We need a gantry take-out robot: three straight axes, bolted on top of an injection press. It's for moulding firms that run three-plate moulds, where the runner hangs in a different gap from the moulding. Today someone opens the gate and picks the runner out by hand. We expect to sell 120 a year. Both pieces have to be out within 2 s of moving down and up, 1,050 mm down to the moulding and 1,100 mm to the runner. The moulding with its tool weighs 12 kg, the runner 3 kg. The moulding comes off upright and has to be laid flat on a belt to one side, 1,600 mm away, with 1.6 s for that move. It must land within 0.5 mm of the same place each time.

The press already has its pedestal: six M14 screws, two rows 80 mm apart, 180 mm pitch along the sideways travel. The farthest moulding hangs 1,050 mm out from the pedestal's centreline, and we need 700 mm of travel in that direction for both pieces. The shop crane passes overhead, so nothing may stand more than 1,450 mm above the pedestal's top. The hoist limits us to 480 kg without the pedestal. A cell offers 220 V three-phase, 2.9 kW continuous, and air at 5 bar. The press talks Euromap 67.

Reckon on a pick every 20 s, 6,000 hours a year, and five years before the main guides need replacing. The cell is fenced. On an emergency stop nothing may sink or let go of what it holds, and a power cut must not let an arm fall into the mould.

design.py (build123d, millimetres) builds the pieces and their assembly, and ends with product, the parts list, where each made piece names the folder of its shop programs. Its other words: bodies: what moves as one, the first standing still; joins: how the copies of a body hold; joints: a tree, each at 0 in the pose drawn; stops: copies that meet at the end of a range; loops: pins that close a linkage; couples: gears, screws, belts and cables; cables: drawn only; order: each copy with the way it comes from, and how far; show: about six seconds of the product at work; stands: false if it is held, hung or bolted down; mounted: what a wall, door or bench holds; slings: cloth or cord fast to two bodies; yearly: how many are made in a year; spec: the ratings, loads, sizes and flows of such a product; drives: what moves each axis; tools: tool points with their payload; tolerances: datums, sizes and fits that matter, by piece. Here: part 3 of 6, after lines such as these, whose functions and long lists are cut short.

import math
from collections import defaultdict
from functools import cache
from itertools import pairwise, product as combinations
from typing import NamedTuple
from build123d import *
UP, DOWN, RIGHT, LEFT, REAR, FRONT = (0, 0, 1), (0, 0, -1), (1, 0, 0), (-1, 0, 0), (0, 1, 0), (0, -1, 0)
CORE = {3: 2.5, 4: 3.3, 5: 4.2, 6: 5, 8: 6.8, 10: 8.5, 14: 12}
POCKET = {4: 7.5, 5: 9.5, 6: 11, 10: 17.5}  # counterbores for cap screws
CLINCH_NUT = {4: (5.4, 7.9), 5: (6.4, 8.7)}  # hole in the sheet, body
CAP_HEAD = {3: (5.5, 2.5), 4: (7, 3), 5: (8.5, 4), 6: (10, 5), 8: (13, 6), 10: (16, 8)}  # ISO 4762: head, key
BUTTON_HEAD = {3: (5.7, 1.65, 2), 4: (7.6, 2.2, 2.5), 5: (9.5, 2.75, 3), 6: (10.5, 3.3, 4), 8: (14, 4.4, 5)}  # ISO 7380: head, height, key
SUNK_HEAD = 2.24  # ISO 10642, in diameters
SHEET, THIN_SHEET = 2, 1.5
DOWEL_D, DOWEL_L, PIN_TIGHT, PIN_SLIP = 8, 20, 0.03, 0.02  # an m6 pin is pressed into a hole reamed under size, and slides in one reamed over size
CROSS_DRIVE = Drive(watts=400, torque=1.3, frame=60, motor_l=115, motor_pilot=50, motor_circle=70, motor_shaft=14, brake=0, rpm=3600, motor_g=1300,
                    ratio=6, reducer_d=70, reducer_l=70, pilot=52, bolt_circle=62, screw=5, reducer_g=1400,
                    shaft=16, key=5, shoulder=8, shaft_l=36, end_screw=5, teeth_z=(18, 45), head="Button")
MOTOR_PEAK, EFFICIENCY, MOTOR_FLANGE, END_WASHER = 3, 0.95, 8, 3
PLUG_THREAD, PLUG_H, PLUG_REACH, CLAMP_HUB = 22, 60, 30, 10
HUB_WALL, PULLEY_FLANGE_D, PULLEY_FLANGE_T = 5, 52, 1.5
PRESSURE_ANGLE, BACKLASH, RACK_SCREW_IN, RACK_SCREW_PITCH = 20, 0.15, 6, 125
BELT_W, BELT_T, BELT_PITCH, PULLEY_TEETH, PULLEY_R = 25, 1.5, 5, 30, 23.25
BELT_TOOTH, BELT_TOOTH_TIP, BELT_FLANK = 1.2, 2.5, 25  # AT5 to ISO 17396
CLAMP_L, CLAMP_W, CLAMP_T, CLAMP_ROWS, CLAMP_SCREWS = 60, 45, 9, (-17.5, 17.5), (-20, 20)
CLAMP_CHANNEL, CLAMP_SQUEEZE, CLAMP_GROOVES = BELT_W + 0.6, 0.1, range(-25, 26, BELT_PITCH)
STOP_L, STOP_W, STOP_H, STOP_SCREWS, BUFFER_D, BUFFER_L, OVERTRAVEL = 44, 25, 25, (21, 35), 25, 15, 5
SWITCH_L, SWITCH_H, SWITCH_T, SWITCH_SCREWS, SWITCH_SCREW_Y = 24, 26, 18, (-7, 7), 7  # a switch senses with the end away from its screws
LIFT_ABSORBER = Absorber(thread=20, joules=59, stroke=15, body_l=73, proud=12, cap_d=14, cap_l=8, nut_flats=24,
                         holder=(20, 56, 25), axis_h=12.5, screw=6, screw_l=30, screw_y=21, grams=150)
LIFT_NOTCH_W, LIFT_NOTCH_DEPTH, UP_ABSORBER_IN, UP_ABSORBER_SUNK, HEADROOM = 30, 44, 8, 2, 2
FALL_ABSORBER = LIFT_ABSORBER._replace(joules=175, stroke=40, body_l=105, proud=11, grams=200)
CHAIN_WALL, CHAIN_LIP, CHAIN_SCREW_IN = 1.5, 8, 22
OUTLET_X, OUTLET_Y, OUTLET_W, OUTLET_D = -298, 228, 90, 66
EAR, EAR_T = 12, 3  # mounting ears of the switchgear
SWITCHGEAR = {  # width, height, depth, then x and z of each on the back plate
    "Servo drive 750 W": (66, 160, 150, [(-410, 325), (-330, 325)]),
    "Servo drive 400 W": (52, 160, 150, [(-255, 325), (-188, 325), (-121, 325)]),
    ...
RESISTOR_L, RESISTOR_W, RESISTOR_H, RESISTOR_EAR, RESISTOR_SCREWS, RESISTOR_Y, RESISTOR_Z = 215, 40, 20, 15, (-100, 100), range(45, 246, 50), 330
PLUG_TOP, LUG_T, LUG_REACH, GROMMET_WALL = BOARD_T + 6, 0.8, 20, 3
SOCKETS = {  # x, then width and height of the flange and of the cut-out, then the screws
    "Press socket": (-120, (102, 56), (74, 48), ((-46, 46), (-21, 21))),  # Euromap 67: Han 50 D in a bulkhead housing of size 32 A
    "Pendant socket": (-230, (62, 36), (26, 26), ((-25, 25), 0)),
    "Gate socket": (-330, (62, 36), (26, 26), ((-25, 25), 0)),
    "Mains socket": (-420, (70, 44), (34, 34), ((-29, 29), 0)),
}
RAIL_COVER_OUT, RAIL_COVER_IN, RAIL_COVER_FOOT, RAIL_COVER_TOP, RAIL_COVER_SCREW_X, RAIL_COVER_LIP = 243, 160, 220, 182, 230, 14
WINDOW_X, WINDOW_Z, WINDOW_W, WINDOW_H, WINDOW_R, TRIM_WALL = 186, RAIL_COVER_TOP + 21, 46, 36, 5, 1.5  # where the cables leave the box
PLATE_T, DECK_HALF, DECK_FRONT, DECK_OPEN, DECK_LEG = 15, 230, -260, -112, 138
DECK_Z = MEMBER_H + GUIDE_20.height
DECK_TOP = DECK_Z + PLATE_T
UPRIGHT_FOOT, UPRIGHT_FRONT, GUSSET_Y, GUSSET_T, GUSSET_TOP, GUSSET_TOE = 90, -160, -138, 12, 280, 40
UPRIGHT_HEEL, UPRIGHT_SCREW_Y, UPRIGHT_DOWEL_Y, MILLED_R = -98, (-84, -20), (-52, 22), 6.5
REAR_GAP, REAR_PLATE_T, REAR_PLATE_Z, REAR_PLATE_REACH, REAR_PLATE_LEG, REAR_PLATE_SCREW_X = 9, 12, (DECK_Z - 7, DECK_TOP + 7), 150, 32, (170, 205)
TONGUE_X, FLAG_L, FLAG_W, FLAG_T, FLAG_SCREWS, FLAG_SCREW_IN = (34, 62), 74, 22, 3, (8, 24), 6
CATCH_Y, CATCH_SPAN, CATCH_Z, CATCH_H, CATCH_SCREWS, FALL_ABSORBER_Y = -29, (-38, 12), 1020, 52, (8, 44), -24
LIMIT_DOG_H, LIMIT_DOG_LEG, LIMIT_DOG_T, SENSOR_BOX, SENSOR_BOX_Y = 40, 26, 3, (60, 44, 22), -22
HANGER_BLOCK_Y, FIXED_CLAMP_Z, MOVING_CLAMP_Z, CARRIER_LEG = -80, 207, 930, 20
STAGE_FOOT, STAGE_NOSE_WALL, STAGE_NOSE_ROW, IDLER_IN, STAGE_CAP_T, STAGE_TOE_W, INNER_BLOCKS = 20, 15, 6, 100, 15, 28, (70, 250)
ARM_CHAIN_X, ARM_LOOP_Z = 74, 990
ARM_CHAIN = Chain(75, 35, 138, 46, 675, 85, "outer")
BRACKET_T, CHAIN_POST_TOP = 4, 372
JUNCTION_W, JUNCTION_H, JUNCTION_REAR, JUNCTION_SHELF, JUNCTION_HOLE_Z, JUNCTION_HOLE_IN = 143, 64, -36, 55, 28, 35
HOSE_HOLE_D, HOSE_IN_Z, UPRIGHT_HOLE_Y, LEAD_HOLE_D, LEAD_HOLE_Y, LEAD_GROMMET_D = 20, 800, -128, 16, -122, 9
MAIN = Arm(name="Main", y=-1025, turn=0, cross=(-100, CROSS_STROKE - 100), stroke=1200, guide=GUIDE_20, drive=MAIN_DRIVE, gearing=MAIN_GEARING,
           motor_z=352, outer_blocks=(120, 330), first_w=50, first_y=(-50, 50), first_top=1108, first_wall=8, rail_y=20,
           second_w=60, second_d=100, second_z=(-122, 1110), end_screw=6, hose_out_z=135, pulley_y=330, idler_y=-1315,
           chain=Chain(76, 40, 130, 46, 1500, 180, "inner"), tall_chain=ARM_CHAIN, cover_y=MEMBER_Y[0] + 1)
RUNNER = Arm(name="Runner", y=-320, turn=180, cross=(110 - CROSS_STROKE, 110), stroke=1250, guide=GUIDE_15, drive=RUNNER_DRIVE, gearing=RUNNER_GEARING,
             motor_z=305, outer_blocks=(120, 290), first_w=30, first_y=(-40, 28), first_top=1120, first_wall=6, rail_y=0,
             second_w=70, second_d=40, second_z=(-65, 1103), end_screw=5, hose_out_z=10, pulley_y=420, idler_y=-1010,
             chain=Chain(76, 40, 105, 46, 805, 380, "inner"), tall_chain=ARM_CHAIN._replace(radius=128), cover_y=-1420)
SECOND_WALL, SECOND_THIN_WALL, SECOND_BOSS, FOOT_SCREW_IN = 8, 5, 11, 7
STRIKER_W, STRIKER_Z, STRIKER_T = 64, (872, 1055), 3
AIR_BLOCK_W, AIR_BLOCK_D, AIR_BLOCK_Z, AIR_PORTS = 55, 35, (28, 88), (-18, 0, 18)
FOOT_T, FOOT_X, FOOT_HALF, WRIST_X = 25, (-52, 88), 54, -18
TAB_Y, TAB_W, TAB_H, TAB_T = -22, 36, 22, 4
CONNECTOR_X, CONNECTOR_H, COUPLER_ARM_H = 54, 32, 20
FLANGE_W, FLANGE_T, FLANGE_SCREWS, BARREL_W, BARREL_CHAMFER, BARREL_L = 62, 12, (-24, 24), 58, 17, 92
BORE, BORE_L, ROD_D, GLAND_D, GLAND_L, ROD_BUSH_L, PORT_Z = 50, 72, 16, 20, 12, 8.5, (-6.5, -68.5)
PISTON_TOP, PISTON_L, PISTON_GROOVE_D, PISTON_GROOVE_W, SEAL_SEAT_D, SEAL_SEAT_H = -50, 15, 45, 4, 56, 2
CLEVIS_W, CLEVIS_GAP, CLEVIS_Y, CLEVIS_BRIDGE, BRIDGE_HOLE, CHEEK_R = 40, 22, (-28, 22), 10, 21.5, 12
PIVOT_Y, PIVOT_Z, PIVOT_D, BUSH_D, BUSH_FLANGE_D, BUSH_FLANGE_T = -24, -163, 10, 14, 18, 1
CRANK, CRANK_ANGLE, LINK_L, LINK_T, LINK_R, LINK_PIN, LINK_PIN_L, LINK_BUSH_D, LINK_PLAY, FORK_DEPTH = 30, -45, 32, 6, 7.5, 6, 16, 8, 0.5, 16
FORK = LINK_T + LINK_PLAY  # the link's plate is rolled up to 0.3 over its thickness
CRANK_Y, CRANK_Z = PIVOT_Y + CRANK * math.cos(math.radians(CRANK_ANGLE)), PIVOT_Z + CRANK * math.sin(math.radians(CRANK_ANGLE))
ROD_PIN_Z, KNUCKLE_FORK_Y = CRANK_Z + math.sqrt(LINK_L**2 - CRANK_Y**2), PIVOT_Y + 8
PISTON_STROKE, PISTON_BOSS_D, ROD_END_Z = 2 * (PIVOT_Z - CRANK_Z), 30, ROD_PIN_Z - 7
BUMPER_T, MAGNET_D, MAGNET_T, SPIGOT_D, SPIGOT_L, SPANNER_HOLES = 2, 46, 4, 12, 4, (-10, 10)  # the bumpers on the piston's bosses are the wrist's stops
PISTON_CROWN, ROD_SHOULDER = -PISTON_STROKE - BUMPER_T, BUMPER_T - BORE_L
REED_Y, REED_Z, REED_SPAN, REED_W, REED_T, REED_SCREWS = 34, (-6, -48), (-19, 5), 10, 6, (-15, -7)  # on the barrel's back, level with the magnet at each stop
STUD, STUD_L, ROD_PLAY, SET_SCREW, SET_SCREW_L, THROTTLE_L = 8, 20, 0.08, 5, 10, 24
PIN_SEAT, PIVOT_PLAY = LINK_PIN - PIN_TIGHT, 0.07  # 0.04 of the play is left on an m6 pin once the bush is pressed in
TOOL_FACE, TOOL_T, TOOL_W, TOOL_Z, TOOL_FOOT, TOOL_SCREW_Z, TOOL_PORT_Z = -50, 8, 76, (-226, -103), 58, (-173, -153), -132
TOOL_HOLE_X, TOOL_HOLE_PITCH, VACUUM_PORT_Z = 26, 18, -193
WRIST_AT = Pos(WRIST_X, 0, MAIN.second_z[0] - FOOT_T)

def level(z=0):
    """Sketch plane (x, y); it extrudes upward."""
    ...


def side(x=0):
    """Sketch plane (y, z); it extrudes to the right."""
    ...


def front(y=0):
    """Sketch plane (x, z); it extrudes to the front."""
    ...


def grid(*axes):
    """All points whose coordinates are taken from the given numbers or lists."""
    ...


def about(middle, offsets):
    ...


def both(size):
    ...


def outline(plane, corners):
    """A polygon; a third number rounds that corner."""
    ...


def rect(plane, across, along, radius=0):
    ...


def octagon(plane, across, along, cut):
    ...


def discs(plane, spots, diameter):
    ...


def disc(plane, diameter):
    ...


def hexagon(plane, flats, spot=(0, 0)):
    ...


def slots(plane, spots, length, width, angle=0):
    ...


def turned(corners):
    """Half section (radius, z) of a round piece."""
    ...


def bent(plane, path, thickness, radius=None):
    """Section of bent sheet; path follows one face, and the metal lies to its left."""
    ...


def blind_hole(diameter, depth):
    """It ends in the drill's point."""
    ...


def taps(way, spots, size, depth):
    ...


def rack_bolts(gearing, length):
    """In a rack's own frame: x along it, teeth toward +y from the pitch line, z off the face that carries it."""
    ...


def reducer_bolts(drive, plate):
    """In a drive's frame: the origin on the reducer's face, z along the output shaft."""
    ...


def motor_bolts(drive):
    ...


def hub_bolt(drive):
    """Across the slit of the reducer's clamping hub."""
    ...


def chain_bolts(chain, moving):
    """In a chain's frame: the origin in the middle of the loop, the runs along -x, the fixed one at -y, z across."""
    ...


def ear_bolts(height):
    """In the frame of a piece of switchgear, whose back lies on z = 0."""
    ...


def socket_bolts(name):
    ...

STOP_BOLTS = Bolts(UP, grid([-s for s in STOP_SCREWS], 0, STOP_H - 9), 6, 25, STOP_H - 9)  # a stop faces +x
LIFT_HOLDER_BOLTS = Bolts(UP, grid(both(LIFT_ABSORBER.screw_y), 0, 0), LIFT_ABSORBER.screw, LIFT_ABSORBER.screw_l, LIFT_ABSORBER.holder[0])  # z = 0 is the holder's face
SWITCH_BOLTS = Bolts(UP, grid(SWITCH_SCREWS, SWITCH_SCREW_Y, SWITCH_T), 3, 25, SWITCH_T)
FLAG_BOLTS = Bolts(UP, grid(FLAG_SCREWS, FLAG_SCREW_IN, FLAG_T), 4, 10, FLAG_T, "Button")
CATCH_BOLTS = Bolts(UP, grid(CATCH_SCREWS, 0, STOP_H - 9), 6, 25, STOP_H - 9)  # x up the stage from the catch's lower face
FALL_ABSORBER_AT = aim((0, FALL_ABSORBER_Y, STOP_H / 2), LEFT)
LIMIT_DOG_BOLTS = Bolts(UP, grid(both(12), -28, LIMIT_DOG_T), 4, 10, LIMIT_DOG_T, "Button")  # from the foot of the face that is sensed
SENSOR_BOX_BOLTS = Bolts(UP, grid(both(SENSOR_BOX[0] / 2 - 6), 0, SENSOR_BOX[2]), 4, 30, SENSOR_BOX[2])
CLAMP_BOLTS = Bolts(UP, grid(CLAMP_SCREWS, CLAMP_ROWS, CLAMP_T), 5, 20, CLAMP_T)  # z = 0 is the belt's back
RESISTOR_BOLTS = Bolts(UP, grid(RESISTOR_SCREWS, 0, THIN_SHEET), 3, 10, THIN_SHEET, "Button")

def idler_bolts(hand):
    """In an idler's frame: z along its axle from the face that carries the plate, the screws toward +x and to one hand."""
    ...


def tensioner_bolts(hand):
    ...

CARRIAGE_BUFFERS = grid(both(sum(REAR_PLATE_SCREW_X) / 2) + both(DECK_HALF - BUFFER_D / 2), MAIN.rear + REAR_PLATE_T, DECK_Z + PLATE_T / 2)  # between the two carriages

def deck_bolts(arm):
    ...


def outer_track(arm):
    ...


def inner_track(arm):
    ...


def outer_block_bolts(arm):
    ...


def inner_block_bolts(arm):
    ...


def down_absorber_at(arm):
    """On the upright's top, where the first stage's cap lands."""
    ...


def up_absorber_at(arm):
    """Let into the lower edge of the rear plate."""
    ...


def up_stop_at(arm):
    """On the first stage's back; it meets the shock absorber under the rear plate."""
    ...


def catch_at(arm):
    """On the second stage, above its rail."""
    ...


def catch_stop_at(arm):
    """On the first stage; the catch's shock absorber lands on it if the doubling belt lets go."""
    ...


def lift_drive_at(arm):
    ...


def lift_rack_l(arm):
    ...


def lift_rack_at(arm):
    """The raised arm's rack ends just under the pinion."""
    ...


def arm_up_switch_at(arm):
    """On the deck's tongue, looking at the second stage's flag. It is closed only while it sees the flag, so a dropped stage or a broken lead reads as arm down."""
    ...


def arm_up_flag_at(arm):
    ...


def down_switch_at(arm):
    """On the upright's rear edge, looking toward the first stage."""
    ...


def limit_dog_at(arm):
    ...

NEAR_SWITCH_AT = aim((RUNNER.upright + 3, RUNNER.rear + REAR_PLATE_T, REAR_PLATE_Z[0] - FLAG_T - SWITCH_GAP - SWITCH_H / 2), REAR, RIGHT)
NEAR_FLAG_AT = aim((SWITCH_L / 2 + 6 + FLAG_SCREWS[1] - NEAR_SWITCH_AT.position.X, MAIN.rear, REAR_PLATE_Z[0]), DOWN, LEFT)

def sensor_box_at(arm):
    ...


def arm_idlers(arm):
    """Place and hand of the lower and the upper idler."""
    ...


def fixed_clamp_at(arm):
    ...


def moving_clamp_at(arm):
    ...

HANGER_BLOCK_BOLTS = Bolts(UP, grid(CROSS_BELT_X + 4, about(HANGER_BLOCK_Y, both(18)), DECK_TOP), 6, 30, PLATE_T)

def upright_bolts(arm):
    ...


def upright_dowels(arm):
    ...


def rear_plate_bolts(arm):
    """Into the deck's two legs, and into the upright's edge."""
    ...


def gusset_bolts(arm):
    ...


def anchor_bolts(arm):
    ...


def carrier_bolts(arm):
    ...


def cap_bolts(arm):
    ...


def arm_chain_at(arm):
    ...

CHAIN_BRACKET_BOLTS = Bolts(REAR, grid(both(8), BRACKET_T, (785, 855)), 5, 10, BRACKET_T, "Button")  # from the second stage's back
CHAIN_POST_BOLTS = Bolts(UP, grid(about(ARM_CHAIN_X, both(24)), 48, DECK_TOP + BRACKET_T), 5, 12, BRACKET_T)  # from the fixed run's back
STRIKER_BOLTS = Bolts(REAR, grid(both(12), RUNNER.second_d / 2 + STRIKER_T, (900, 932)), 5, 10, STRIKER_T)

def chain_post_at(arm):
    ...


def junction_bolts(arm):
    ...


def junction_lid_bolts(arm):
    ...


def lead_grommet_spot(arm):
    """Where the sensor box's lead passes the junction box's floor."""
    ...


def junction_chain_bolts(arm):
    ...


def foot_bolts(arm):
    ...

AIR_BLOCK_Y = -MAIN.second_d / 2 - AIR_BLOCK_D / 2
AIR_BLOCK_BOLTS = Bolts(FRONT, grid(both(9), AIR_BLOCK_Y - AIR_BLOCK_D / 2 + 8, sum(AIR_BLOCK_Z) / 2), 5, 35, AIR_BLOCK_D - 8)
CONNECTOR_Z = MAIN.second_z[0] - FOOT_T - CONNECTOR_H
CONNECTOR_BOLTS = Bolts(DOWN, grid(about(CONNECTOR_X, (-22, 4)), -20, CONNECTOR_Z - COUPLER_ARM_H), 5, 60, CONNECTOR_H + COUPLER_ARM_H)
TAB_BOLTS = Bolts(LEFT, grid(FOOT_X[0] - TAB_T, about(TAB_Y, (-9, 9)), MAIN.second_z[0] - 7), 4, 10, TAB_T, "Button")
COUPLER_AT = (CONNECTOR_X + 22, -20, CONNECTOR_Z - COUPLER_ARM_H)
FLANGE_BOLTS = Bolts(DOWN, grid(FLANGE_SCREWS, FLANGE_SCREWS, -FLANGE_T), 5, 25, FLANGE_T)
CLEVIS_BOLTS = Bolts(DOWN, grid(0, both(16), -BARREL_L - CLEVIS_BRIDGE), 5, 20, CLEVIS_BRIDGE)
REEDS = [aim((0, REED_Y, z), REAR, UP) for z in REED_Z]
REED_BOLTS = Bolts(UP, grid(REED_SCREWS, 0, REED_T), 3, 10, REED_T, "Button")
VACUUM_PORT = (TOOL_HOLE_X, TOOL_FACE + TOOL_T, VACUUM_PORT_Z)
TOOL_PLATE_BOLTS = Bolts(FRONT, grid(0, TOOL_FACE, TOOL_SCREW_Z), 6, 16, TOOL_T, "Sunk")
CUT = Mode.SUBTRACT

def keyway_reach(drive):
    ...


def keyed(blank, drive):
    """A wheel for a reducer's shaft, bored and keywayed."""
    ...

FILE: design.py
# ================================================================ made pieces: carriages and arms
def deck(arm):
    """The plate that rides on both cross rails; the arm passes through its mouth, and a tongue carries the arm-up switch."""
    rear, left, r, (near, far) = arm.rear, arm.upright - PLATE_T, MILLED_R, TONGUE_X
    tip = arm_up_switch_at(arm).position.Y + SWITCH_H / 2 - 1
    clear = [*deck_bolts(arm), upright_bolts(arm)[1], gusset_bolts(arm)[1], HANGER_BLOCK_BOLTS]
    tapped = [upright_bolts(arm)[0], rear_plate_bolts(arm)[0], CHAIN_POST_BOLTS.moved(chain_post_at(arm)), SWITCH_BOLTS.moved(arm_up_switch_at(arm))]
    with BuildPart() as part:
        extrude(outline(level(DECK_Z), [(-DECK_HALF, DECK_FRONT, 5), (DECK_HALF, DECK_FRONT, 5), (DECK_HALF, rear, 5), (DECK_LEG, rear, 5), (DECK_LEG, DECK_OPEN, 10),
                                        (far, DECK_OPEN, r), (far, tip, 3), (near, tip, 3), (near, DECK_OPEN, r), (left, DECK_OPEN, r), (left, rear, 3), (-DECK_HALF, rear, 5)]), PLATE_T)
        extrude(rect(level(DECK_Z), (-110, 20), (DECK_FRONT + 30, UPRIGHT_FRONT - 20), 20), PLATE_T, mode=CUT)
        add([hole for joint in clear for hole in joint.holes()], mode=CUT)
        add([hole for joint in tapped for hole in joint.threads()] + upright_dowels(arm).seats(), mode=CUT)
    return part.part


def upright(arm):
    roof, top, drive_at = arm.junction_z + JUNCTION_H, down_absorber_at(arm).position.Z - LIFT_HOLDER_BOLTS.grip, lift_drive_at(arm)
    plane, step = side(arm.upright - PLATE_T), JUNCTION_REAR + 8
    (near, far), floor = about(arm.rail_y, both(LIFT_NOTCH_W / 2)), top - LIFT_NOTCH_DEPTH
    top_r, roof_r = (3, MILLED_R) if top > roof else (MILLED_R, 3)
    clear = [outer_block_bolts(arm), reducer_bolts(arm.drive, PLATE_T).moved(drive_at), upright_bolts(arm)[0], gusset_bolts(arm)[0], anchor_bolts(arm)]
    tapped = [upright_bolts(arm)[1], rear_plate_bolts(arm)[1], junction_bolts(arm), junction_lid_bolts(arm), SWITCH_BOLTS.moved(down_switch_at(arm)), SENSOR_BOX_BOLTS.moved(sensor_box_at(arm))]
    with BuildPart() as part:
        extrude(outline(plane, [(UPRIGHT_HEEL, UPRIGHT_FOOT, 5), (arm.rear, UPRIGHT_FOOT, 5), (arm.rear, top, 5), (far, top), (far, floor, MILLED_R), (near, floor, MILLED_R), (near, top),
                                (step, top, top_r), (step, roof, roof_r), (UPRIGHT_FRONT, roof, 3), (UPRIGHT_FRONT, DECK_TOP), (UPRIGHT_HEEL, DECK_TOP, MILLED_R)]), PLATE_T)
        extrude(discs(plane, [(drive_at.position.Y, arm.motor_z)], arm.drive.pilot), PLATE_T, mode=CUT)
        extrude(discs(plane, [(UPRIGHT_HOLE_Y, arm.junction_z + JUNCTION_HOLE_Z)], 25), PLATE_T, mode=CUT)
        extrude(discs(plane, [(LEAD_HOLE_Y, arm.sensor_z)], LEAD_HOLE_D), PLATE_T, mode=CUT)
        add([hole for joint in clear for hole in joint.holes()] + upright_dowels(arm).holes(PLATE_T), mode=CUT)
        add([hole for joint in tapped for hole in joint.threads()] + LIFT_HOLDER_BOLTS.moved(down_absorber_at(arm)).threads(), mode=CUT)
    return part.part

def rear_plate(arm):
    """It closes the deck's mouth and braces the upright next to its guide blocks."""
    (low, high), left, half, reach = REAR_PLATE_Z, arm.upright - PLATE_T, DECK_HALF, REAR_PLATE_REACH
    leg, foot = left + REAR_PLATE_LEG, UPRIGHT_FOOT + 5
    absorber_at, (recess, holder_w, _) = up_absorber_at(arm), LIFT_ABSORBER.holder
    with BuildPart() as part:
        extrude(outline(front(arm.rear + REAR_PLATE_T), [(-half, low, 3), (left, low, 3), (left, foot, 3), (leg, foot, 3), (leg, low, 3), (half, low, 3), (half, high, 3), (reach, high, 3),
                                                         (reach, high + 25, 8), (leg, arm.rear_top, 8), (left, arm.rear_top, 3), (left, high, 3), (-half, high, 3)]), REAR_PLATE_T)
        for width, depth, radius in ((holder_w + 2, recess, 1), (LIFT_NOTCH_W, recess + LIFT_NOTCH_DEPTH, MILLED_R)):
            extrude(rect(front(arm.rear + REAR_PLATE_T), about(absorber_at.position.X, both(width / 2)), (low - 2 * radius, absorber_at.position.Z + depth), radius), REAR_PLATE_T, mode=CUT)
        add([hole for joint in rear_plate_bolts(arm) for hole in joint.holes()] + LIFT_HOLDER_BOLTS.moved(absorber_at).threads(), mode=CUT)
        add(FLAG_BOLTS.moved(NEAR_FLAG_AT).threads() + taps(REAR, CARRIAGE_BUFFERS, 6, REAR_PLATE_T) if arm is MAIN else SWITCH_BOLTS.moved(NEAR_SWITCH_AT).threads(REAR_PLATE_T), mode=CUT)
    return part.part


def gusset(arm):
    with BuildPart() as part:
        extrude(outline(front(GUSSET_Y), [(arm.upright, DECK_TOP), (GUSSET_TOE, DECK_TOP), (GUSSET_TOE, DECK_TOP + 20, 5), (arm.upright + 35, GUSSET_TOP, 5), (arm.upright, GUSSET_TOP)]), GUSSET_T)
        add([hole for joint in gusset_bolts(arm) for hole in joint.threads()], mode=CUT)
    return part.part


def belt_anchor(arm):
    """It holds one run of the doubling belt to the carriage."""
    clamp_at = fixed_clamp_at(arm)
    with BuildPart() as part:
        extrude(rect(side(arm.upright), about(arm.belt_y, both(CLAMP_W / 2)), about(FIXED_CLAMP_Z, both(CLAMP_L / 2))), clamp_at.position.X - arm.upright)
        add(CLAMP_BOLTS.moved(clamp_at).threads() + anchor_bolts(arm).threads(), mode=CUT)
    return part.part


def belt_carrier(arm):
    """It holds the other run to the second stage."""
    clamp_at, bolts = moving_clamp_at(arm), carrier_bolts(arm)
    x, face, nose = clamp_at.position.X, -arm.second_d / 2, arm.belt_y - CLAMP_W / 2
    with BuildPart() as part:
        extrude(outline(level(MOVING_CLAMP_Z - CLAMP_L / 2), [(x, face), (x, nose), (x + CARRIER_LEG, nose), (x + CARRIER_LEG, face - bolts.grip), (22, face - bolts.grip), (22, face)]), CLAMP_L)
        add(CLAMP_BOLTS.moved(clamp_at).threads() + bolts.holes(), mode=CUT)
    return part.part


def grooves(plane, spots, size):
    with BuildSketch(plane) as sketch:
        with Locations(*spots):
            Rectangle(*size)
    return sketch.sketch


def first_stage(arm):
    (near, far), plane, length = arm.first_y, level(STAGE_FOOT), arm.first_top - STAGE_FOOT
    inner_blocks = inner_block_bolts(arm)
    tapped = [outer_track(arm).bolts(), rack_bolts(arm.gearing, lift_rack_l(arm)).moved(lift_rack_at(arm)), cap_bolts(arm), LIMIT_DOG_BOLTS.moved(limit_dog_at(arm)),
              *(STOP_BOLTS.moved(place) for place in (up_stop_at(arm), catch_stop_at(arm))),
              *(bolts.moved(place) for place, hand in arm_idlers(arm) for bolts in (idler_bolts(hand), tensioner_bolts(hand)))]
    with BuildPart() as part:
        extrude(rect(plane, (arm.outer, arm.inner), (near, far), 2), length)
        extrude(rect(plane, (arm.outer + arm.first_wall, arm.inner - arm.first_wall), (near + STAGE_NOSE_WALL, far - arm.back_wall), 1), length, mode=CUT)
        extrude(grooves(plane, [(arm.outer, near + 18), (arm.outer, far - 5), (arm.inner, far - 5)], (3, 4)), length, mode=CUT)
        add([hole for joint in tapped for hole in joint.threads(arm.first_wall)], mode=CUT)
        add(inner_blocks.holes() + inner_blocks.pockets(POCKET[inner_blocks.size], arm.first_w), mode=CUT)
    return part.part


def stage_cap(arm):
    """It closes the first stage and overhangs the upright's shock absorber."""
    (near, far), toe, (heel, shin) = arm.first_y, arm.upright - PLATE_T + 2, about(arm.rail_y, both(STAGE_TOE_W / 2))
    with BuildPart() as part:
        extrude(outline(level(arm.first_top), [(arm.inner, near, 2), (arm.inner, far + 2, 2), (arm.outer, far + 2, 2), (arm.outer, shin, 6), (toe, shin, 4), (toe, heel, 4),
                                               (arm.outer, heel, 6), (arm.outer, near, 2)]), STAGE_CAP_T)
        add(cap_bolts(arm).holes(), mode=CUT)
    return part.part


def second_stage(arm):
    (foot, top), x, y = arm.second_z, arm.second_w / 2, arm.second_d / 2
    tapped = [inner_track(arm).bolts(), foot_bolts(arm), carrier_bolts(arm), CHAIN_BRACKET_BOLTS.moved(Pos(0, y, 0)), AIR_BLOCK_BOLTS if arm is MAIN else STRIKER_BOLTS,
              CATCH_BOLTS.moved(catch_at(arm)), FLAG_BOLTS.moved(arm_up_flag_at(arm))]
    with BuildPart() as part:
        extrude(rect(level(foot), both(x), both(y), 3), top - foot)
        extrude(octagon(level(foot), (SECOND_WALL - x, x - SECOND_THIN_WALL), (SECOND_WALL - y, y - SECOND_THIN_WALL), SECOND_BOSS), top - foot, mode=CUT)
        if arm is MAIN:
            extrude(grooves(level(foot), grid(both(x), both(y - 16)), (3, 4)), top - foot, mode=CUT)
            extrude(grooves(level(foot), grid(both(x - 11), -y), (4, 3)), top - foot, mode=CUT)
        add([hole for joint in tapped for hole in joint.threads(SECOND_WALL)], mode=CUT)
        extrude(discs(side(0), grid(0, (HOSE_IN_Z, arm.hose_out_z)), HOSE_HOLE_D), x, mode=CUT)
    return part.part


def junction_box(arm):
    right, floor = arm.upright - PLATE_T, arm.junction_z - SHEET
    left, roof, bolts = right - JUNCTION_W, arm.junction_z + JUNCTION_H, junction_bolts(arm)
    shelf = about(UPRIGHT_FRONT, (0, -JUNCTION_SHELF)) if arm is MAIN else about(JUNCTION_REAR, (0, JUNCTION_SHELF))
    with BuildPart() as part:
        extrude(bent(front(JUNCTION_REAR), [(left, roof), (left, floor), (right, floor), (right, roof)], SHEET), JUNCTION_REAR - UPRIGHT_FRONT)
        extrude(rect(level(floor), (-RAIL_COVER_OUT, -RAIL_COVER_IN - 3), shelf), SHEET)
        add(bolts.holes() + bolts.pockets(12, JUNCTION_W) + junction_chain_bolts(arm).clinch_holes(), mode=CUT)
        extrude(discs(side(right), [(UPRIGHT_HOLE_Y, arm.junction_z + JUNCTION_HOLE_Z)], 28), -SHEET if arm is MAIN else -JUNCTION_W, mode=CUT)
        extrude(discs(level(floor), [lead_grommet_spot(arm)], LEAD_GROMMET_D), SHEET, mode=CUT)
    return part.part


def junction_lid(arm):
    right, roof, low = arm.upright - PLATE_T, arm.junction_z + JUNCTION_H + SHEET, arm.junction_z + 1
    left, near, far = right - JUNCTION_W, UPRIGHT_FRONT - 2 * SHEET - 1, JUNCTION_REAR + 2 * SHEET + 1
    with BuildPart() as part:
        extrude(bent(side(left), [(far, low), (far, roof), (near, roof), (near, low)], SHEET), JUNCTION_W + PLATE_T)
        extrude(rect(level(low), (right - 1, right + PLATE_T), (JUNCTION_REAR - 2, far)), JUNCTION_H + SHEET, mode=CUT)
        if arm is MAIN:  # the front wall runs on as a shield for the hoses
            extrude(outline(front(near + SHEET), [(arm.upright, low), (arm.upright + 55, low, 3), (arm.upright + 55, roof - 22, 3), (arm.upright + 40, roof - 8, 3), (arm.upright, roof - 8)]), SHEET)
            extrude(slots(front(far), [(left + JUNCTION_HOLE_IN, arm.junction_z)], 2 * JUNCTION_HOLE_Z + 28, 28, 90), SHEET, mode=CUT)  # it lifts off over the motor's cables
        extrude(rect(front(near + SHEET if arm is MAIN else far), (-RAIL_COVER_OUT, -RAIL_COVER_IN - 1), (low - 10, low + arm.chain.height + 3), 4), SHEET, mode=CUT)
        add(junction_lid_bolts(arm).holes(), mode=CUT)
    return part.part


def make_main_deck():
    return deck(MAIN)


def make_runner_deck():
    return deck(RUNNER)


def make_main_upright():
    return upright(MAIN)


def make_runner_upright():
    return upright(RUNNER)


def make_main_rear_plate():
    return rear_plate(MAIN)


def make_runner_rear_plate():
    return rear_plate(RUNNER)


def make_main_gusset():
    return gusset(MAIN)


def make_runner_gusset():
    return gusset(RUNNER)


def make_main_belt_anchor():
    return belt_anchor(MAIN)


def make_runner_belt_anchor():
    return belt_anchor(RUNNER)


def make_main_belt_carrier():
    return belt_carrier(MAIN)


def make_runner_belt_carrier():
    return belt_carrier(RUNNER)


def make_main_first_stage():
    return first_stage(MAIN)


def make_runner_first_stage():
    return first_stage(RUNNER)


def make_main_stage_cap():
    return stage_cap(MAIN)


def make_runner_stage_cap():
    return stage_cap(RUNNER)


def make_main_second_stage():
    return second_stage(MAIN)


def make_runner_second_stage():
    return second_stage(RUNNER)


def make_main_junction_box():
    return junction_box(MAIN)


def make_runner_junction_box():
    return junction_box(RUNNER)


def make_main_junction_lid():
    return junction_lid(MAIN)


def make_runner_junction_lid():
    return junction_lid(RUNNER)


def make_chain_bracket():
    """On the back of a second stage; the tall chain ends on it."""
    plane, reach = front(BRACKET_T), ARM_CHAIN_X + ARM_CHAIN.width / 2
    with BuildPart() as part:
        extrude(outline(plane, [(-32, 773, 3), (42, 773, 6), (reach, 878, 6), (reach, 1068, 4), (36, 1068, 4), (36, 868, 3), (-32, 868, 3)]), BRACKET_T)
        extrude(discs(plane, [(0, 820)], 44), BRACKET_T, mode=CUT)
        extrude(discs(plane, grid(ARM_CHAIN_X, (954, 997, 1040)), 30), BRACKET_T, mode=CUT)
        add(CHAIN_BRACKET_BOLTS.holes() + chain_bolts(ARM_CHAIN, True).moved(Pos(0, -MAIN.second_d / 2, 0) * arm_chain_at(MAIN)).threads(), mode=CUT)
    return part.part


def make_chain_post():
    """On a deck; the tall chain starts on it."""
    with BuildPart() as part:
        extrude(bent(side(ARM_CHAIN_X - ARM_CHAIN.width / 2), [(-BRACKET_T, CHAIN_POST_TOP), (-BRACKET_T, DECK_TOP), (58, DECK_TOP)], BRACKET_T), ARM_CHAIN.width)
        add(CHAIN_POST_BOLTS.holes() + chain_bolts(ARM_CHAIN, False).moved(chain_post_at(MAIN).inverse() * arm_chain_at(MAIN)).threads(), mode=CUT)
    return part.part


def make_stage_catch():
    with BuildPart() as part:
        extrude(rect(level(), (0, CATCH_H), CATCH_SPAN), STOP_H)
        extrude(disc(Plane(FALL_ABSORBER_AT), FALL_ABSORBER.thread), -CATCH_H, mode=CUT)  # tapped for the shock absorber
        add(CATCH_BOLTS.holes() + CATCH_BOLTS.pockets(POCKET[CATCH_BOLTS.size], STOP_H), mode=CUT)
    return part.part


def make_flag():
    with BuildPart() as part:
        extrude(rect(level(), (0, FLAG_L), (0, FLAG_W), 2), FLAG_T)
        add(FLAG_BOLTS.holes(), mode=CUT)
    return part.part


def make_limit_dog():
    """Near the top of a first stage; it opens the limit switch at the foot of the stroke."""
    with BuildPart() as part:
        extrude(bent(side(-LIMIT_DOG_H / 2), [(LIMIT_DOG_BOLTS.spots[0][1] - 10, 0), (0, 0), (0, LIMIT_DOG_LEG)], LIMIT_DOG_T), LIMIT_DOG_H)
        add(LIMIT_DOG_BOLTS.holes(), mode=CUT)
    return part.part


def make_striker_plate():
    """It shields the runner arm's face toward the main arm."""
    with BuildPart() as part:
        extrude(rect(front(RUNNER.second_d / 2 + STRIKER_T), both(STRIKER_W / 2), STRIKER_Z, 3), STRIKER_T)
        add(STRIKER_BOLTS.holes(), mode=CUT)
    return part.part


# ================================================================ made pieces: wrist
def make_air_block():
    low, high = AIR_BLOCK_Z
    with BuildPart() as part:
        extrude(rect(level(low), both(AIR_BLOCK_W / 2), about(AIR_BLOCK_Y, both(AIR_BLOCK_D / 2))), high - low)
        extrude(discs(level(low), grid(AIR_PORTS, AIR_BLOCK_Y), CORE[5]), high - low, mode=CUT)
        add(taps(UP, grid(AIR_PORTS, AIR_BLOCK_Y, high), 5, 7) + taps(DOWN, grid(AIR_PORTS, AIR_BLOCK_Y, low), 5, 7), mode=CUT)
        add(AIR_BLOCK_BOLTS.holes() + AIR_BLOCK_BOLTS.pockets(9.5, 10), mode=CUT)
    return part.part


def make_foot_plate():
    """It closes the main arm and is the wrist cylinder's top cover."""
    bolts = foot_bolts(MAIN)
    with BuildPart() as part:
        extrude(rect(level(MAIN.second_z[0] - FOOT_T), FOOT_X, both(FOOT_HALF), 5), FOOT_T)
        add(bolts.holes() + bolts.pockets(11, FOOT_T) + FLANGE_BOLTS.moved(WRIST_AT).threads() + CONNECTOR_BOLTS.threads() + TAB_BOLTS.threads(), mode=CUT)
    return part.part


def make_foot_tab():
    top, plane = MAIN.second_z[0] + TAB_H, side(FOOT_X[0] - TAB_T)
    with BuildPart() as part:
        extrude(rect(plane, about(TAB_Y, both(TAB_W / 2)), (MAIN.second_z[0] - 15, top), 2), TAB_T)
        extrude(discs(plane, [(TAB_Y, top + 4)], 20), TAB_T, mode=CUT)
        add(TAB_BOLTS.holes(), mode=CUT)
    return part.part


def make_coupler_arm():
    with BuildPart() as part:
        extrude(rect(level(CONNECTOR_Z - COUPLER_ARM_H), (WRIST_X + 34, CONNECTOR_X + 34), about(COUPLER_AT[1], both(10))), COUPLER_ARM_H)
        add(CONNECTOR_BOLTS.holes() + taps(DOWN, [COUPLER_AT], 8, 12), mode=CUT)
    return part.part


def make_wrist_barrel():
    with BuildPart() as part:
        extrude(rect(level(-FLANGE_T), both(FLANGE_W / 2), (-FLANGE_W / 2, REED_Y), 4), FLANGE_T)
        half, flat = BARREL_W / 2, BARREL_W / 2 - BARREL_CHAMFER
        right = [(flat, -half), (half, -flat), (half, flat), (half + flat - REED_Y, REED_Y)]
        extrude(outline(level(-BARREL_L), right + [(-x, y) for x, y in right[::-1]]), BARREL_L - FLANGE_T)
        r, floor = BORE / 2, -BORE_L - GLAND_L
        revolve(turned([(0, 0), (SEAL_SEAT_D / 2, 0), (SEAL_SEAT_D / 2, -SEAL_SEAT_H), (r + 0.5, -SEAL_SEAT_H), (r, -SEAL_SEAT_H - 0.5), (r, -BORE_L), (GLAND_D / 2, -BORE_L),
                        (GLAND_D / 2, floor), (ROD_D / 2 + 0.25, floor), (ROD_D / 2 + 0.25, -BARREL_L), (0, -BARREL_L)]), Axis.Z, mode=CUT)
        extrude(discs(side(0), grid(0, PORT_Z), 5), FLANGE_W, mode=CUT)  # M5 ports
        add(FLANGE_BOLTS.holes() + CLEVIS_BOLTS.threads() + [hole for place in REEDS for hole in REED_BOLTS.moved(place).threads()], mode=CUT)
    return part.part


def make_rod_bush():
    inner, outer = ROD_D / 2, GLAND_D / 2 + 0.025
    with BuildPart() as part:
        revolve(turned([(inner, 0), (outer - 0.3, 0), (outer, 0.8), (outer, ROD_BUSH_L), (inner + 0.4, ROD_BUSH_L), (inner, ROD_BUSH_L - 0.4)]), Axis.Z)
    return part.part


def make_wrist_piston():
    r, boss, floor, low = BORE / 2 - 0.04, PISTON_BOSS_D / 2, PISTON_GROOVE_D / 2, PISTON_TOP - PISTON_L
    under, over = about(PISTON_TOP - PISTON_L / 2, both(PISTON_GROOVE_W / 2))
    with BuildPart() as part:
        seat, floor_z = SPIGOT_D / 2, ROD_SHOULDER + SPIGOT_L + 0.5
        revolve(turned([(0, PISTON_CROWN), (boss, PISTON_CROWN), (boss, PISTON_TOP), (r, PISTON_TOP), (r, over), (floor, over), (floor, under), (r, under), (r, low + 0.5), (r - 0.5, low),
                        (boss, low), (boss, ROD_SHOULDER), (seat + 0.3, ROD_SHOULDER), (seat, ROD_SHOULDER + 0.3), (seat, floor_z), (0, floor_z)]), Axis.Z)
        add(taps(DOWN, [(0, 0, floor_z)], STUD, STUD_L / 2 + 2), mode=CUT)
        add([Pos(x, 0, PISTON_CROWN) * blind_hole(4.2, 4) for x in SPANNER_HOLES], mode=CUT)
    return part.part


def make_piston_rod():
    """Its spigot centres the piston."""
    r, spigot, top = (ROD_D - ROD_PLAY) / 2, (SPIGOT_D - PIN_SLIP) / 2, ROD_SHOULDER + SPIGOT_L
    with BuildPart() as part:
        revolve(turned([(0, top), (spigot, top), (spigot, ROD_SHOULDER), (r, ROD_SHOULDER), (r, ROD_END_Z + 1), (r - 1, ROD_END_Z), (0, ROD_END_Z)]), Axis.Z)
        add(taps(UP, [(0, 0, top)], STUD, STUD_L / 2 + 2), mode=CUT)
        extrude(rect(level(ROD_END_Z), both(FORK / 2), both(ROD_D)), FORK_DEPTH, mode=CUT)
        extrude(discs(side(-ROD_D), [(0, ROD_PIN_Z)], PIN_SEAT), 2 * ROD_D, mode=CUT)
    return part.part


def make_wrist_clevis():
    (near, far), bridge = CLEVIS_Y, -BARREL_L - CLEVIS_BRIDGE
    with BuildPart() as part:
        extrude(outline(side(-CLEVIS_W / 2), [(near, -BARREL_L), (PIVOT_Y - CHEEK_R - 2, PIVOT_Z - CHEEK_R, CHEEK_R - 1), (PIVOT_Y + CHEEK_R + 4, PIVOT_Z - CHEEK_R, CHEEK_R - 1),
                                              (far, bridge - 15, 20), (far, -BARREL_L)]), CLEVIS_W)
        extrude(rect(front(far), both(CLEVIS_GAP / 2), (PIVOT_Z - 2 * CHEEK_R, bridge)), far - TOOL_FACE, mode=CUT)
        extrude(discs(side(-CLEVIS_W / 2), [(PIVOT_Y, PIVOT_Z)], BUSH_D), CLEVIS_W, mode=CUT)
        extrude(disc(level(-BARREL_L), BRIDGE_HOLE), -CLEVIS_BRIDGE, mode=CUT)
        add(CLEVIS_BOLTS.holes(), mode=CUT)
    return part.part


def make_pivot_bush():
    """Its flange lies between cheek and knuckle."""
    inner, outer, length = (PIVOT_D + PIVOT_PLAY) / 2, BUSH_D / 2 + 0.015, (CLEVIS_W - CLEVIS_GAP) / 2
    with BuildPart() as part:
        revolve(turned([(inner, -BUSH_FLANGE_T), (BUSH_FLANGE_D / 2, -BUSH_FLANGE_T), (BUSH_FLANGE_D / 2, 0), (outer, 0), (outer, length - 0.8), (outer - 0.3, length),
                        (inner + 0.3, length), (inner, length - 0.3)]), Axis.Z)
    return part.part


def make_wrist_knuckle():
    width, face = CLEVIS_GAP - 2 * BUSH_FLANGE_T - 0.2, TOOL_FACE + TOOL_T
    low, high = CRANK_Z - 8, TOOL_SCREW_Z[1] + 8
    with BuildPart() as part:
        extrude(outline(side(-width / 2), [(face, low), (CRANK_Y + 8, low, 7), (CRANK_Y + 8, CRANK_Z + 5, 7), (PIVOT_Y - 4, high, 8), (face, high)]), width)
        extrude(rect(side(-FORK / 2), (KNUCKLE_FORK_Y, CRANK_Y + 9), (low, high)), FORK, mode=CUT)
        extrude(discs(side(-width / 2), [(PIVOT_Y, PIVOT_Z)], PIVOT_D + PIN_SLIP), width, mode=CUT)
        extrude(discs(side(-width / 2), [(CRANK_Y, CRANK_Z)], PIN_SEAT), width, mode=CUT)
        extrude(discs(front(PIVOT_Y), [(0, PIVOT_Z)], SET_SCREW), PIVOT_Y - face, mode=CUT)  # M5, for the screw that locks the pivot pin
        add(TOOL_PLATE_BOLTS.threads(), mode=CUT)
    return part.part


def make_wrist_link():
    with BuildPart() as part:
        extrude(slots(level(), [(LINK_L / 2, 0)], LINK_L + 2 * LINK_R, 2 * LINK_R), LINK_T)
        extrude(discs(level(), grid((0, LINK_L), 0), LINK_BUSH_D), LINK_T, mode=CUT)
    return part.part


def make_tool_plate():
    low, high = TOOL_Z
    with BuildPart() as part:
        extrude(bent(side(-TOOL_W / 2), [(TOOL_FACE, high), (TOOL_FACE, low), (TOOL_FACE + TOOL_FOOT, low)], TOOL_T, 12), TOOL_W)
        fillet(part.edges().filter_by(Axis.Y).group_by(Axis.Z)[-1], 16)
        extrude(discs(front(TOOL_FACE + TOOL_T), [(0, TOOL_PORT_Z)], 13), TOOL_T, mode=CUT)
        add(TOOL_PLATE_BOLTS.holes() + taps(FRONT, grid(both(TOOL_HOLE_X), TOOL_FACE, range(high - TOOL_HOLE_PITCH, VACUUM_PORT_Z, -TOOL_HOLE_PITCH)), 6, TOOL_T), mode=CUT)
        add(taps(REAR, [VACUUM_PORT], 5, TOOL_T), mode=CUT)
    return part.part


# ================================================================ bought parts
@cache
def screw(head, size, length):
    r = size / 2
    if head == "Cap":
        (across, key), high = CAP_HEAD[size], size
        crown = [(r, 0), (across / 2, 0), (across / 2, 0.9 * high), (0.45 * across, high)]
    elif head == "Button":
        across, high, key = BUTTON_HEAD[size]
        crown = [(r, 0), (across / 2, 0), (across / 2, 0.15 * high), (0.42 * across, 0.5 * high), (0.3 * across, high)]
    else:
        high, key = 0, CAP_HEAD[size][1] - 1
        crown = [(r, r - SUNK_HEAD * r), (SUNK_HEAD * r, 0)]
    with BuildPart() as part:
        revolve(turned([(0, -length), (r, -length), *crown, (0, high)]), Axis.Z)
        extrude(hexagon(level(high), key), -0.45 * size, mode=CUT)
    return part.part


def ring(bore, outside, low, high):
    with BuildPart() as part:
        revolve(turned([(bore / 2, low), (outside / 2, low), (outside / 2, high), (bore / 2, high)]), Axis.Z)
    return part.part


def nut(size, flats, height):
    with BuildPart() as part:
        extrude(hexagon(level(), flats), height)
        extrude(disc(level(), size), height, mode=CUT)
    return part.part


def clinch_nut(size):
    shank, body = CLINCH_NUT[size]
    with BuildPart() as part:
        revolve(turned([(size / 2, -0.9), (shank / 2, -0.9), (shank / 2, 0), (body / 2, 0), (body / 2, 2), (size / 2, 2)]), Axis.Z)
    return part.part


def dowel(diameter, length):
    r, c = diameter / 2, diameter / 10
    with BuildPart() as part:
        revolve(turned([(0, 0), (r - c, 0), (r, c), (r, length - c), (r - c, length), (0, length)]), Axis.Z)
    return part.part


def set_screw(size, length):
    with BuildPart() as part:
        extrude(disc(level(), size), -length)
        extrude(hexagon(level(), size / 2), -3, mode=CUT)
    return part.part


def o_ring(bore, cord):
    with BuildPart() as part:
        Torus((bore + cord) / 2, cord / 2)
    return part.part


def rail_section(x, guide, play=0):
    half, high = guide.rail_w / 2 + play, guide.rail_h
    right = [(half, 0), (half, 0.3 * high + play), (half - 2.5, 0.42 * high + play), (half - 2.5, 0.6 * high - play), (half, 0.75 * high - play), (half, high - 1), (half - 1, high + play)]
    return outline(side(x), right + [(-y, z) for y, z in right[::-1]])


def rail(track):
    bolts = track._replace(place=Location(), strip=0).bolts()
    with BuildPart() as part:
        extrude(rail_section(0, track.guide), track.length)
        add(bolts.holes(track.guide.rail_hole) + bolts.pockets(track.guide.pocket_d, track.guide.pocket_h), mode=CUT)
    return part.part


def guide_block(g):
    narrow = min(g.block_w, 2.1 * g.rail_w)
    with BuildPart() as part:
        extrude(rect(side(-g.block_l / 2), both(narrow / 2 - 0.5), (g.gap, g.height - 1), 1.5), g.block_l)  # end caps and seals
        extrude(rect(side(-g.body_l / 2), both(narrow / 2), (g.gap, g.height)), g.body_l)
        extrude(rect(side(-g.body_l / 2), both(g.block_w / 2), (g.height - g.block_thread, g.height)), g.body_l)
        extrude(rail_section(-g.block_l / 2, g, 0.03), g.block_l, mode=CUT)
        extrude(discs(level(g.height), grid(both(g.along / 2), both(g.across / 2)), g.block_screw), -g.block_thread, mode=CUT)
    return part.part


def rack(gearing, length):
    """A gap lies at x = 0."""
    m, lean = gearing.module, math.tan(math.radians(PRESSURE_ANGLE))
    root, tip = gearing.step / 4 - 1.25 * m * lean, gearing.step / 4 + m * lean
    teeth = [(k * gearing.step + x, y) for k in range(int(length / gearing.step))
             for x, y in ((root, -1.25 * m), (tip, m), (gearing.step - tip, m), (gearing.step - root, -1.25 * m))]
    bolts = rack_bolts(gearing, length)
    with BuildPart() as part:
        extrude(outline(level(), [(length, -1.25 * m), (length, m - gearing.rack), (0, m - gearing.rack), (0, -1.25 * m), *teeth][::-1]), gearing.rack)
        add(bolts.holes() + bolts.pockets(POCKET[bolts.size], gearing.rack), mode=CUT)
    return part.part


def plug_spots(drive):
    """Along the motor: the encoder's socket, then that of the windings and the brake."""
    return (22 - drive.motor_l, 76 - drive.motor_l)


def motor(drive):
    """Flange on z = 0, body below, sockets toward +x."""
    half, length, cap = drive.frame / 2, drive.motor_l, 44
    with BuildPart() as part:
        extrude(rect(level(-MOTOR_FLANGE), both(half), both(half), 4), MOTOR_FLANGE)
        extrude(octagon(level(cap - length), both(half), both(half), 0.3 * drive.frame), length - cap - MOTOR_FLANGE)
        extrude(disc(level(-length), drive.frame - 4), cap)
        extrude(disc(level(), drive.motor_pilot), 3)
        for y in both(half):  # cooling flutes
            extrude(grooves(level(cap + 10 - length), grid((-8, 8), y), (4, 4)), length - cap - MOTOR_FLANGE - 20, mode=CUT)
        for z in plug_spots(drive):
            extrude(rect(side(half - 12), both(15), about(z, both(15)), 2), 18)
            extrude(discs(side(half + 6), [(0, z)], PLUG_THREAD), 10)
        r, shaft = drive.rotor_r + 0.5, drive.motor_shaft / 2 + 0.03
        revolve(turned([(0, 3), (shaft, 3), (shaft, -16), (r, -16), (r, cap + 10 - length), (shaft, cap + 10 - length), (shaft, cap - 2 - length), (r + 3, cap - 2 - length), (r + 3, 8 - length), (0, 8 - length)]), Axis.Z, mode=CUT)
        add(motor_bolts(drive).moved(Pos(0, 0, drive.reducer_l)).holes(), mode=CUT)
    return part.part


def rotor(drive):
    """Shaft, magnets, brake disc and encoder disc."""
    r, shaft, back = drive.rotor_r, drive.motor_shaft / 2, -drive.motor_l
    with BuildPart() as part:
        extrude(disc(level(back + 12), drive.motor_shaft), drive.motor_l - 12 + 28)
        revolve(turned([(shaft, -16.05), (r, -16.05), (r, back + 54.05), (shaft, back + 54.05)]), Axis.Z)
        extrude(disc(level(back + 14), 2 * r), 1.5)
        if drive.brake:
            extrude(disc(level(back + 30), 2 * r + 4), 5)
    return part.part


def reducer_layout(drive):
    """Radius of the ring gear and of the sun, and the z of the gears' two faces."""
    ring_r = drive.frame / 2 - 10
    return ring_r, ring_r / (drive.ratio - 1), -24, 34 - drive.reducer_l


def reducer(drive):
    half, length = drive.frame / 2, drive.reducer_l
    ring_r, _, _, back = reducer_layout(drive)
    collar, hub = drive.shaft / 2 + 3.03, drive.motor_shaft / 2 + CLAMP_HUB + 0.5
    front_bolts, rear_bolts = reducer_bolts(drive, 0), motor_bolts(drive)
    with BuildPart() as part:
        extrude(disc(level(), drive.reducer_d), 28 - length)
        extrude(rect(level(-length), both(half), both(half), 4), 28)
        extrude(disc(level(), drive.pilot - 0.04), drive.shoulder - 2)
        revolve(turned([(0, drive.shoulder), (collar, drive.shoulder), (collar, -16), (ring_r, -16), (ring_r, back - 1), (hub, back - 1), (hub, 3.5 - length),
                        (drive.motor_pilot / 2 + 0.02, 3.5 - length), (drive.motor_pilot / 2 + 0.02, -length), (0, -length)]), Axis.Z, mode=CUT)
        extrude(discs(level(), [spot[:2] for spot in front_bolts.spots], front_bolts.size), -2 * drive.screw, mode=CUT)
        extrude(discs(level(-length), [spot[:2] for spot in rear_bolts.spots], rear_bolts.size), 12, mode=CUT)
        add(hub_bolt(drive).pockets(8, half), mode=CUT)
    return part.part


def reducer_output(drive):
    """Carrier with its three planets, and the keyed shaft."""
    ring_r, sun, face, back = reducer_layout(drive)
    end = drive.shaft_l
    with BuildPart() as part:
        revolve(turned([(0, end), (drive.shaft / 2 - 0.01, end), (drive.shaft / 2 - 0.01, drive.shoulder), (drive.shaft / 2 + 3, drive.shoulder), (drive.shaft / 2 + 3, -16.05),
                        (ring_r - 1, -16.05), (ring_r - 1, face), (0, face)]), Axis.Z)
        with BuildSketch(level(back)):
            with PolarLocations((ring_r + sun) / 2, 3):
                Circle((ring_r - sun) / 2 - 0.3)
        extrude(amount=face - back)
        extrude(rect(level(drive.shoulder + 2), (0, keyway_reach(drive) - 0.3), both(drive.key / 2 - 0.01)), end - drive.shoulder - 4)
        extrude(disc(level(end), drive.end_screw), -2.5 * drive.end_screw, mode=CUT)
    return part.part


def reducer_input(drive):
    """Sun gear and clamping hub."""
    _, sun, face, back = reducer_layout(drive)
    hub, bore, mouth = drive.motor_shaft / 2 + CLAMP_HUB, drive.motor_shaft / 2, 5 - drive.reducer_l
    with BuildPart() as part:
        revolve(turned([(0, face - 0.5), (sun, face - 0.5), (sun, back - 0.5), (hub, back - 0.5), (hub, mouth), (bore, mouth), (bore, mouth + 24), (0, mouth + 24)]), Axis.Z)
        extrude(rect(level(mouth), (0, hub), both(0.5)), 14, mode=CUT)
        add(hub_bolt(drive).holes() + hub_bolt(drive).pockets(8, hub) + hub_bolt(drive).seats(4, hub), mode=CUT)
    return part.part


def motor_plug():
    """Screwed down on z = 0; the cable leaves toward +x."""
    with BuildPart() as part:
        revolve(turned([(PLUG_THREAD / 2, 0), (17, 0), (17, 15), (14, 15), (14, 19), (16, 19), (16, 24), (14, 24), (14, PLUG_H - 2), (0, PLUG_H - 2), (0, 10), (PLUG_THREAD / 2, 10)]), Axis.Z)
        with Locations((0, 0, PLUG_H)):
            Sphere(15)
        extrude(discs(side(0), [(0, PLUG_H)], 26), PLUG_REACH - 8)
        extrude(discs(side(0), [(0, PLUG_H)], 19), PLUG_REACH)
    return part.part


def belt_tooth(play):
    """Half widths of the gap for a belt's tooth, at its floor and at its mouth."""
    floor = (BELT_TOOTH_TIP + play) / 2
    return floor, floor + BELT_TOOTH * math.tan(math.radians(BELT_FLANK))

def belt_pulley():
    """With a hub and two flanges, in the drive's frame."""
    drive, (floor, mouth) = CROSS_DRIVE, belt_tooth(0.2)
    (low, high), root = drive.teeth_z, PULLEY_R - BELT_TOOTH
    with BuildPart() as part:
        with BuildSketch(level(low)):
            Circle(PULLEY_R)
            with PolarLocations(root, PULLEY_TEETH):
                Polygon((0, -floor), (BELT_TOOTH, -mouth), (BELT_TOOTH, mouth), (0, floor), align=None, mode=CUT)
        extrude(amount=high - low)
        extrude(disc(level(drive.shoulder), drive.shaft + 2 * HUB_WALL), low - drive.shoulder)
        extrude(disc(level(low), PULLEY_FLANGE_D), -PULLEY_FLANGE_T)
        add(ring(2 * root - 8, PULLEY_FLANGE_D, high, high + PULLEY_FLANGE_T))
    return keyed(part.part, drive)


def belt_clamp():
    """The belt's back is squeezed in its channel, and the belt's teeth seat in its grooves."""
    (floor, mouth), land = belt_tooth(0), BELT_T - CLAMP_SQUEEZE
    with BuildPart() as part:
        extrude(rect(level(), both(CLAMP_L / 2), both(CLAMP_W / 2), 3), CLAMP_T)
        extrude(rect(level(), both(CLAMP_L), both(CLAMP_CHANNEL / 2)), land, mode=CUT)
        with BuildSketch(front(CLAMP_CHANNEL / 2)):
            with Locations(*grid(CLAMP_GROOVES, land)):
                Polygon((-mouth, 0), (mouth, 0), (floor, BELT_TOOTH), (-floor, BELT_TOOTH), align=None)
        extrude(amount=CLAMP_CHANNEL, mode=CUT)
        add(CLAMP_BOLTS.holes(), mode=CUT)
    return part.part


def belt(span):
    """Round two wheels at x = 0 and x = span."""
    with BuildPart() as part:
        extrude(slots(level(-BELT_W / 2), [(span / 2, 0)], span + 2 * (PULLEY_R + BELT_T), 2 * (PULLEY_R + BELT_T)), BELT_W)
        extrude(slots(level(-BELT_W / 2), [(span / 2, 0)], span + 2 * PULLEY_R, 2 * PULLEY_R), BELT_W, mode=CUT)
    return part.part


def cable_chain(chain):
    turns = round(math.pi * (chain.radius - chain.height / 2) / chain.link)
    half = math.pi / turns / 2
    angles = [half * (2 * k + 1) for k in range(turns)]

    def rim(inset, past=0):
        r = chain.radius - inset
        return [(-chain.fixed_run - past, -r), *((r * math.sin(a) / math.cos(half), -r * math.cos(a) / math.cos(half)) for a in angles), (-chain.moving_run - past, r)]

    middle = rim(chain.height / 2)
    pivots = [Location(spot, math.degrees(a)) for spot, a in zip(middle[1:-1], angles)]
    for (x, y), run in ((middle[1], chain.fixed_run), (middle[-2], chain.moving_run)):
        pivots += [Pos(x - k * chain.link, y) for k in range(1, int((x + run - 50) / chain.link) + 1)]
    with BuildPart() as part:
        extrude(outline(level(-chain.width / 2), rim(0) + rim(chain.height)[::-1]), chain.width)
        extrude(outline(level(CHAIN_WALL - chain.width / 2), rim(CHAIN_WALL, 1) + rim(chain.height - CHAIN_WALL, 1)[::-1]), chain.width - 2 * CHAIN_WALL, mode=CUT)
        with BuildSketch():  # windows between the cross bars
            with Locations(*pivots):
                Rectangle(0.52 * chain.link, 1.3 * chain.height)
        extrude(amount=chain.width / 2 - CHAIN_LIP, both=True, mode=CUT)
        with BuildSketch():  # gaps between the links, and their pivots
            with Locations(*pivots):
                Rectangle(0.2 * chain.height, 0.2 * chain.height, rotation=45)
                with Locations(*grid(0, both(0.5 * chain.height))):
                    Rectangle(2, 0.5 * chain.height)
        extrude(amount=chain.width, both=True, mode=CUT)
        for bolts in (chain_bolts(chain, False), chain_bolts(chain, True)):
            add(bolts.holes() + bolts.pockets(9, chain.height), mode=CUT)
    return part.part


def buffer():
    with BuildPart() as part:
        revolve(turned([(0, -8), (3, -8), (3, 0), (BUFFER_D / 2, 0), (BUFFER_D / 2, BUFFER_L - 3), (BUFFER_D / 2 - 3, BUFFER_L), (0, BUFFER_L)]), Axis.Z)
    return part.part


def shock_absorber(absorber):
    """The holder's face lies on z = 0."""
    r, back, cap, rod = absorber.thread / 2, absorber.proud - absorber.body_l, absorber.reach - absorber.cap_l, 0.15 * absorber.thread
    with BuildPart() as part:
        revolve(turned([(0, back), (r - 1, back), (r, back + 1), (r, absorber.proud), (rod, absorber.proud), (rod, cap), (absorber.cap_d / 2, cap),
                        (absorber.cap_d / 2, absorber.reach - 1), (absorber.cap_d / 2 - 1, absorber.reach), (0, absorber.reach)]), Axis.Z)
    return part.part


def proximity_switch():
    """The round face on its end, toward -y, is the one that senses."""
    with BuildPart() as part:
        extrude(rect(level(), both(SWITCH_L / 2), (0.5 - SWITCH_H / 2, SWITCH_H / 2), 2), SWITCH_T)
        extrude(discs(front(0.5 - SWITCH_H / 2), [(0, SWITCH_T / 2)], SWITCH_T - 2), 0.5)
        add(SWITCH_BOLTS.holes(), mode=CUT)
    return part.part


def reed_switch():
    """The reed lies at x = 0."""
    with BuildPart() as part:
        extrude(rect(level(), REED_SPAN, both(REED_W / 2), 1), REED_T)
        add(REED_BOLTS.holes(), mode=CUT)
    return part.part


def sensor_box():
    """It gathers a carriage's switches into one lead."""
    length, width, height = SENSOR_BOX
    with BuildPart() as part:
        extrude(rect(level(), both(length / 2), both(width / 2), 3), height)
        extrude(discs(level(height), grid(both(10), both(10)), 10), 4)
        add(SENSOR_BOX_BOLTS.holes(), mode=CUT)
    return part.part


def switchgear(name):
    """A housing with two ears, vents in its sides and terminals on its face."""
    width, height, depth = SWITCHGEAR[name][:3]
    with BuildPart() as part:
        extrude(rect(level(), both(width / 2), both(height / 2), 2), depth - 8)
        extrude(rect(level(), both(min(width, 40) / 2 - 2), both(height / 2 + EAR)), EAR_T)
        extrude(grooves(level(depth - 8), grid(0, both(0.3 * height)), (0.7 * width, 0.2 * height)), 8)
        extrude(grooves(level(12), grid(both(width / 2), range(10 - height // 2, height // 2 - 9, 10)), (3, 4)), depth - 32, mode=CUT)
        add(ear_bolts(height).holes(), mode=CUT)
    return part.part


def braking_resistor():
    """A wire-wound resistor in an aluminium case, with an ear at each end; its leads leave toward -x."""
    with BuildPart() as part:
        extrude(rect(level(), both(RESISTOR_L / 2), both(RESISTOR_W / 2), 2), THIN_SHEET)
        extrude(rect(side(RESISTOR_EAR - RESISTOR_L / 2), both(RESISTOR_W / 2), (0, RESISTOR_H)), RESISTOR_L - 2 * RESISTOR_EAR)
        add(RESISTOR_BOLTS.holes(), mode=CUT)
    return part.part


def socket(name):
    _, (width, height), (across, high), _ = SOCKETS[name]
    with BuildPart() as part:
        extrude(rect(level(), both(width / 2), both(height / 2), 3), EAR_T)
        extrude(rect(level(-22), both(across / 2 - 1), both(high / 2 - 1), 4), 22)
        extrude(rect(level(), both(across / 2 + 3), both(high / 2 + 3), 5), 26)
        extrude(rect(level(12), both(across / 2), both(high / 2), 3), 14, mode=CUT)
        add(socket_bolts(name).holes(), mode=CUT)
    return part.part


def earth_lug():
    """The wire is crimped into its barrel, toward +x."""
    with BuildPart() as part:
        add(ring(4.3, 8, 0, LUG_T))
        extrude(rect(level(), (3, LUG_REACH), both(2)), LUG_T)
        extrude(discs(side(LUG_REACH), [(0, 3)], 5.5), -10)
    return part.part


def outlet_grommet():
    """Its groove takes the cabinet's floor, which starts at z = 0."""
    with BuildPart() as part:
        for z, high, grown in ((-3, 3, 8), (0, SHEET, 0), (SHEET, 2, 1.6)):
            extrude(slots(level(z), [(0, 0)], OUTLET_W + grown, OUTLET_D + grown), high)
        extrude(slots(level(), [(0, 0)], OUTLET_W - 2 * GROMMET_WALL, OUTLET_D - 2 * GROMMET_WALL), 10, both=True, mode=CUT)
    return part.part


def lead_grommet():
    """Its groove takes a junction box's floor, which starts at z = 0."""
    r = LEAD_GROMMET_D / 2
    with BuildPart() as part:
        revolve(turned([(r - 2, -2), (r + 2, -2), (r + 2, 0), (r, 0), (r, SHEET), (r + 0.8, SHEET), (r + 0.8, SHEET + 2), (r - 2, SHEET + 2)]), Axis.Z)
    return part.part


def window_trim():
    """Its groove takes the box's front, which starts at z = 0."""
    with BuildPart() as part:
        for z, high, grown in ((-2, 2, 1.5), (0, SHEET, 0), (SHEET, 2, 0.8)):
            extrude(rect(level(z), both(WINDOW_W / 2 + grown), both(WINDOW_H / 2 + grown), WINDOW_R + grown), high)
        extrude(rect(level(), both(WINDOW_W / 2 - TRIM_WALL), both(WINDOW_H / 2 - TRIM_WALL), WINDOW_R - TRIM_WALL), 10, both=True, mode=CUT)
    return part.part
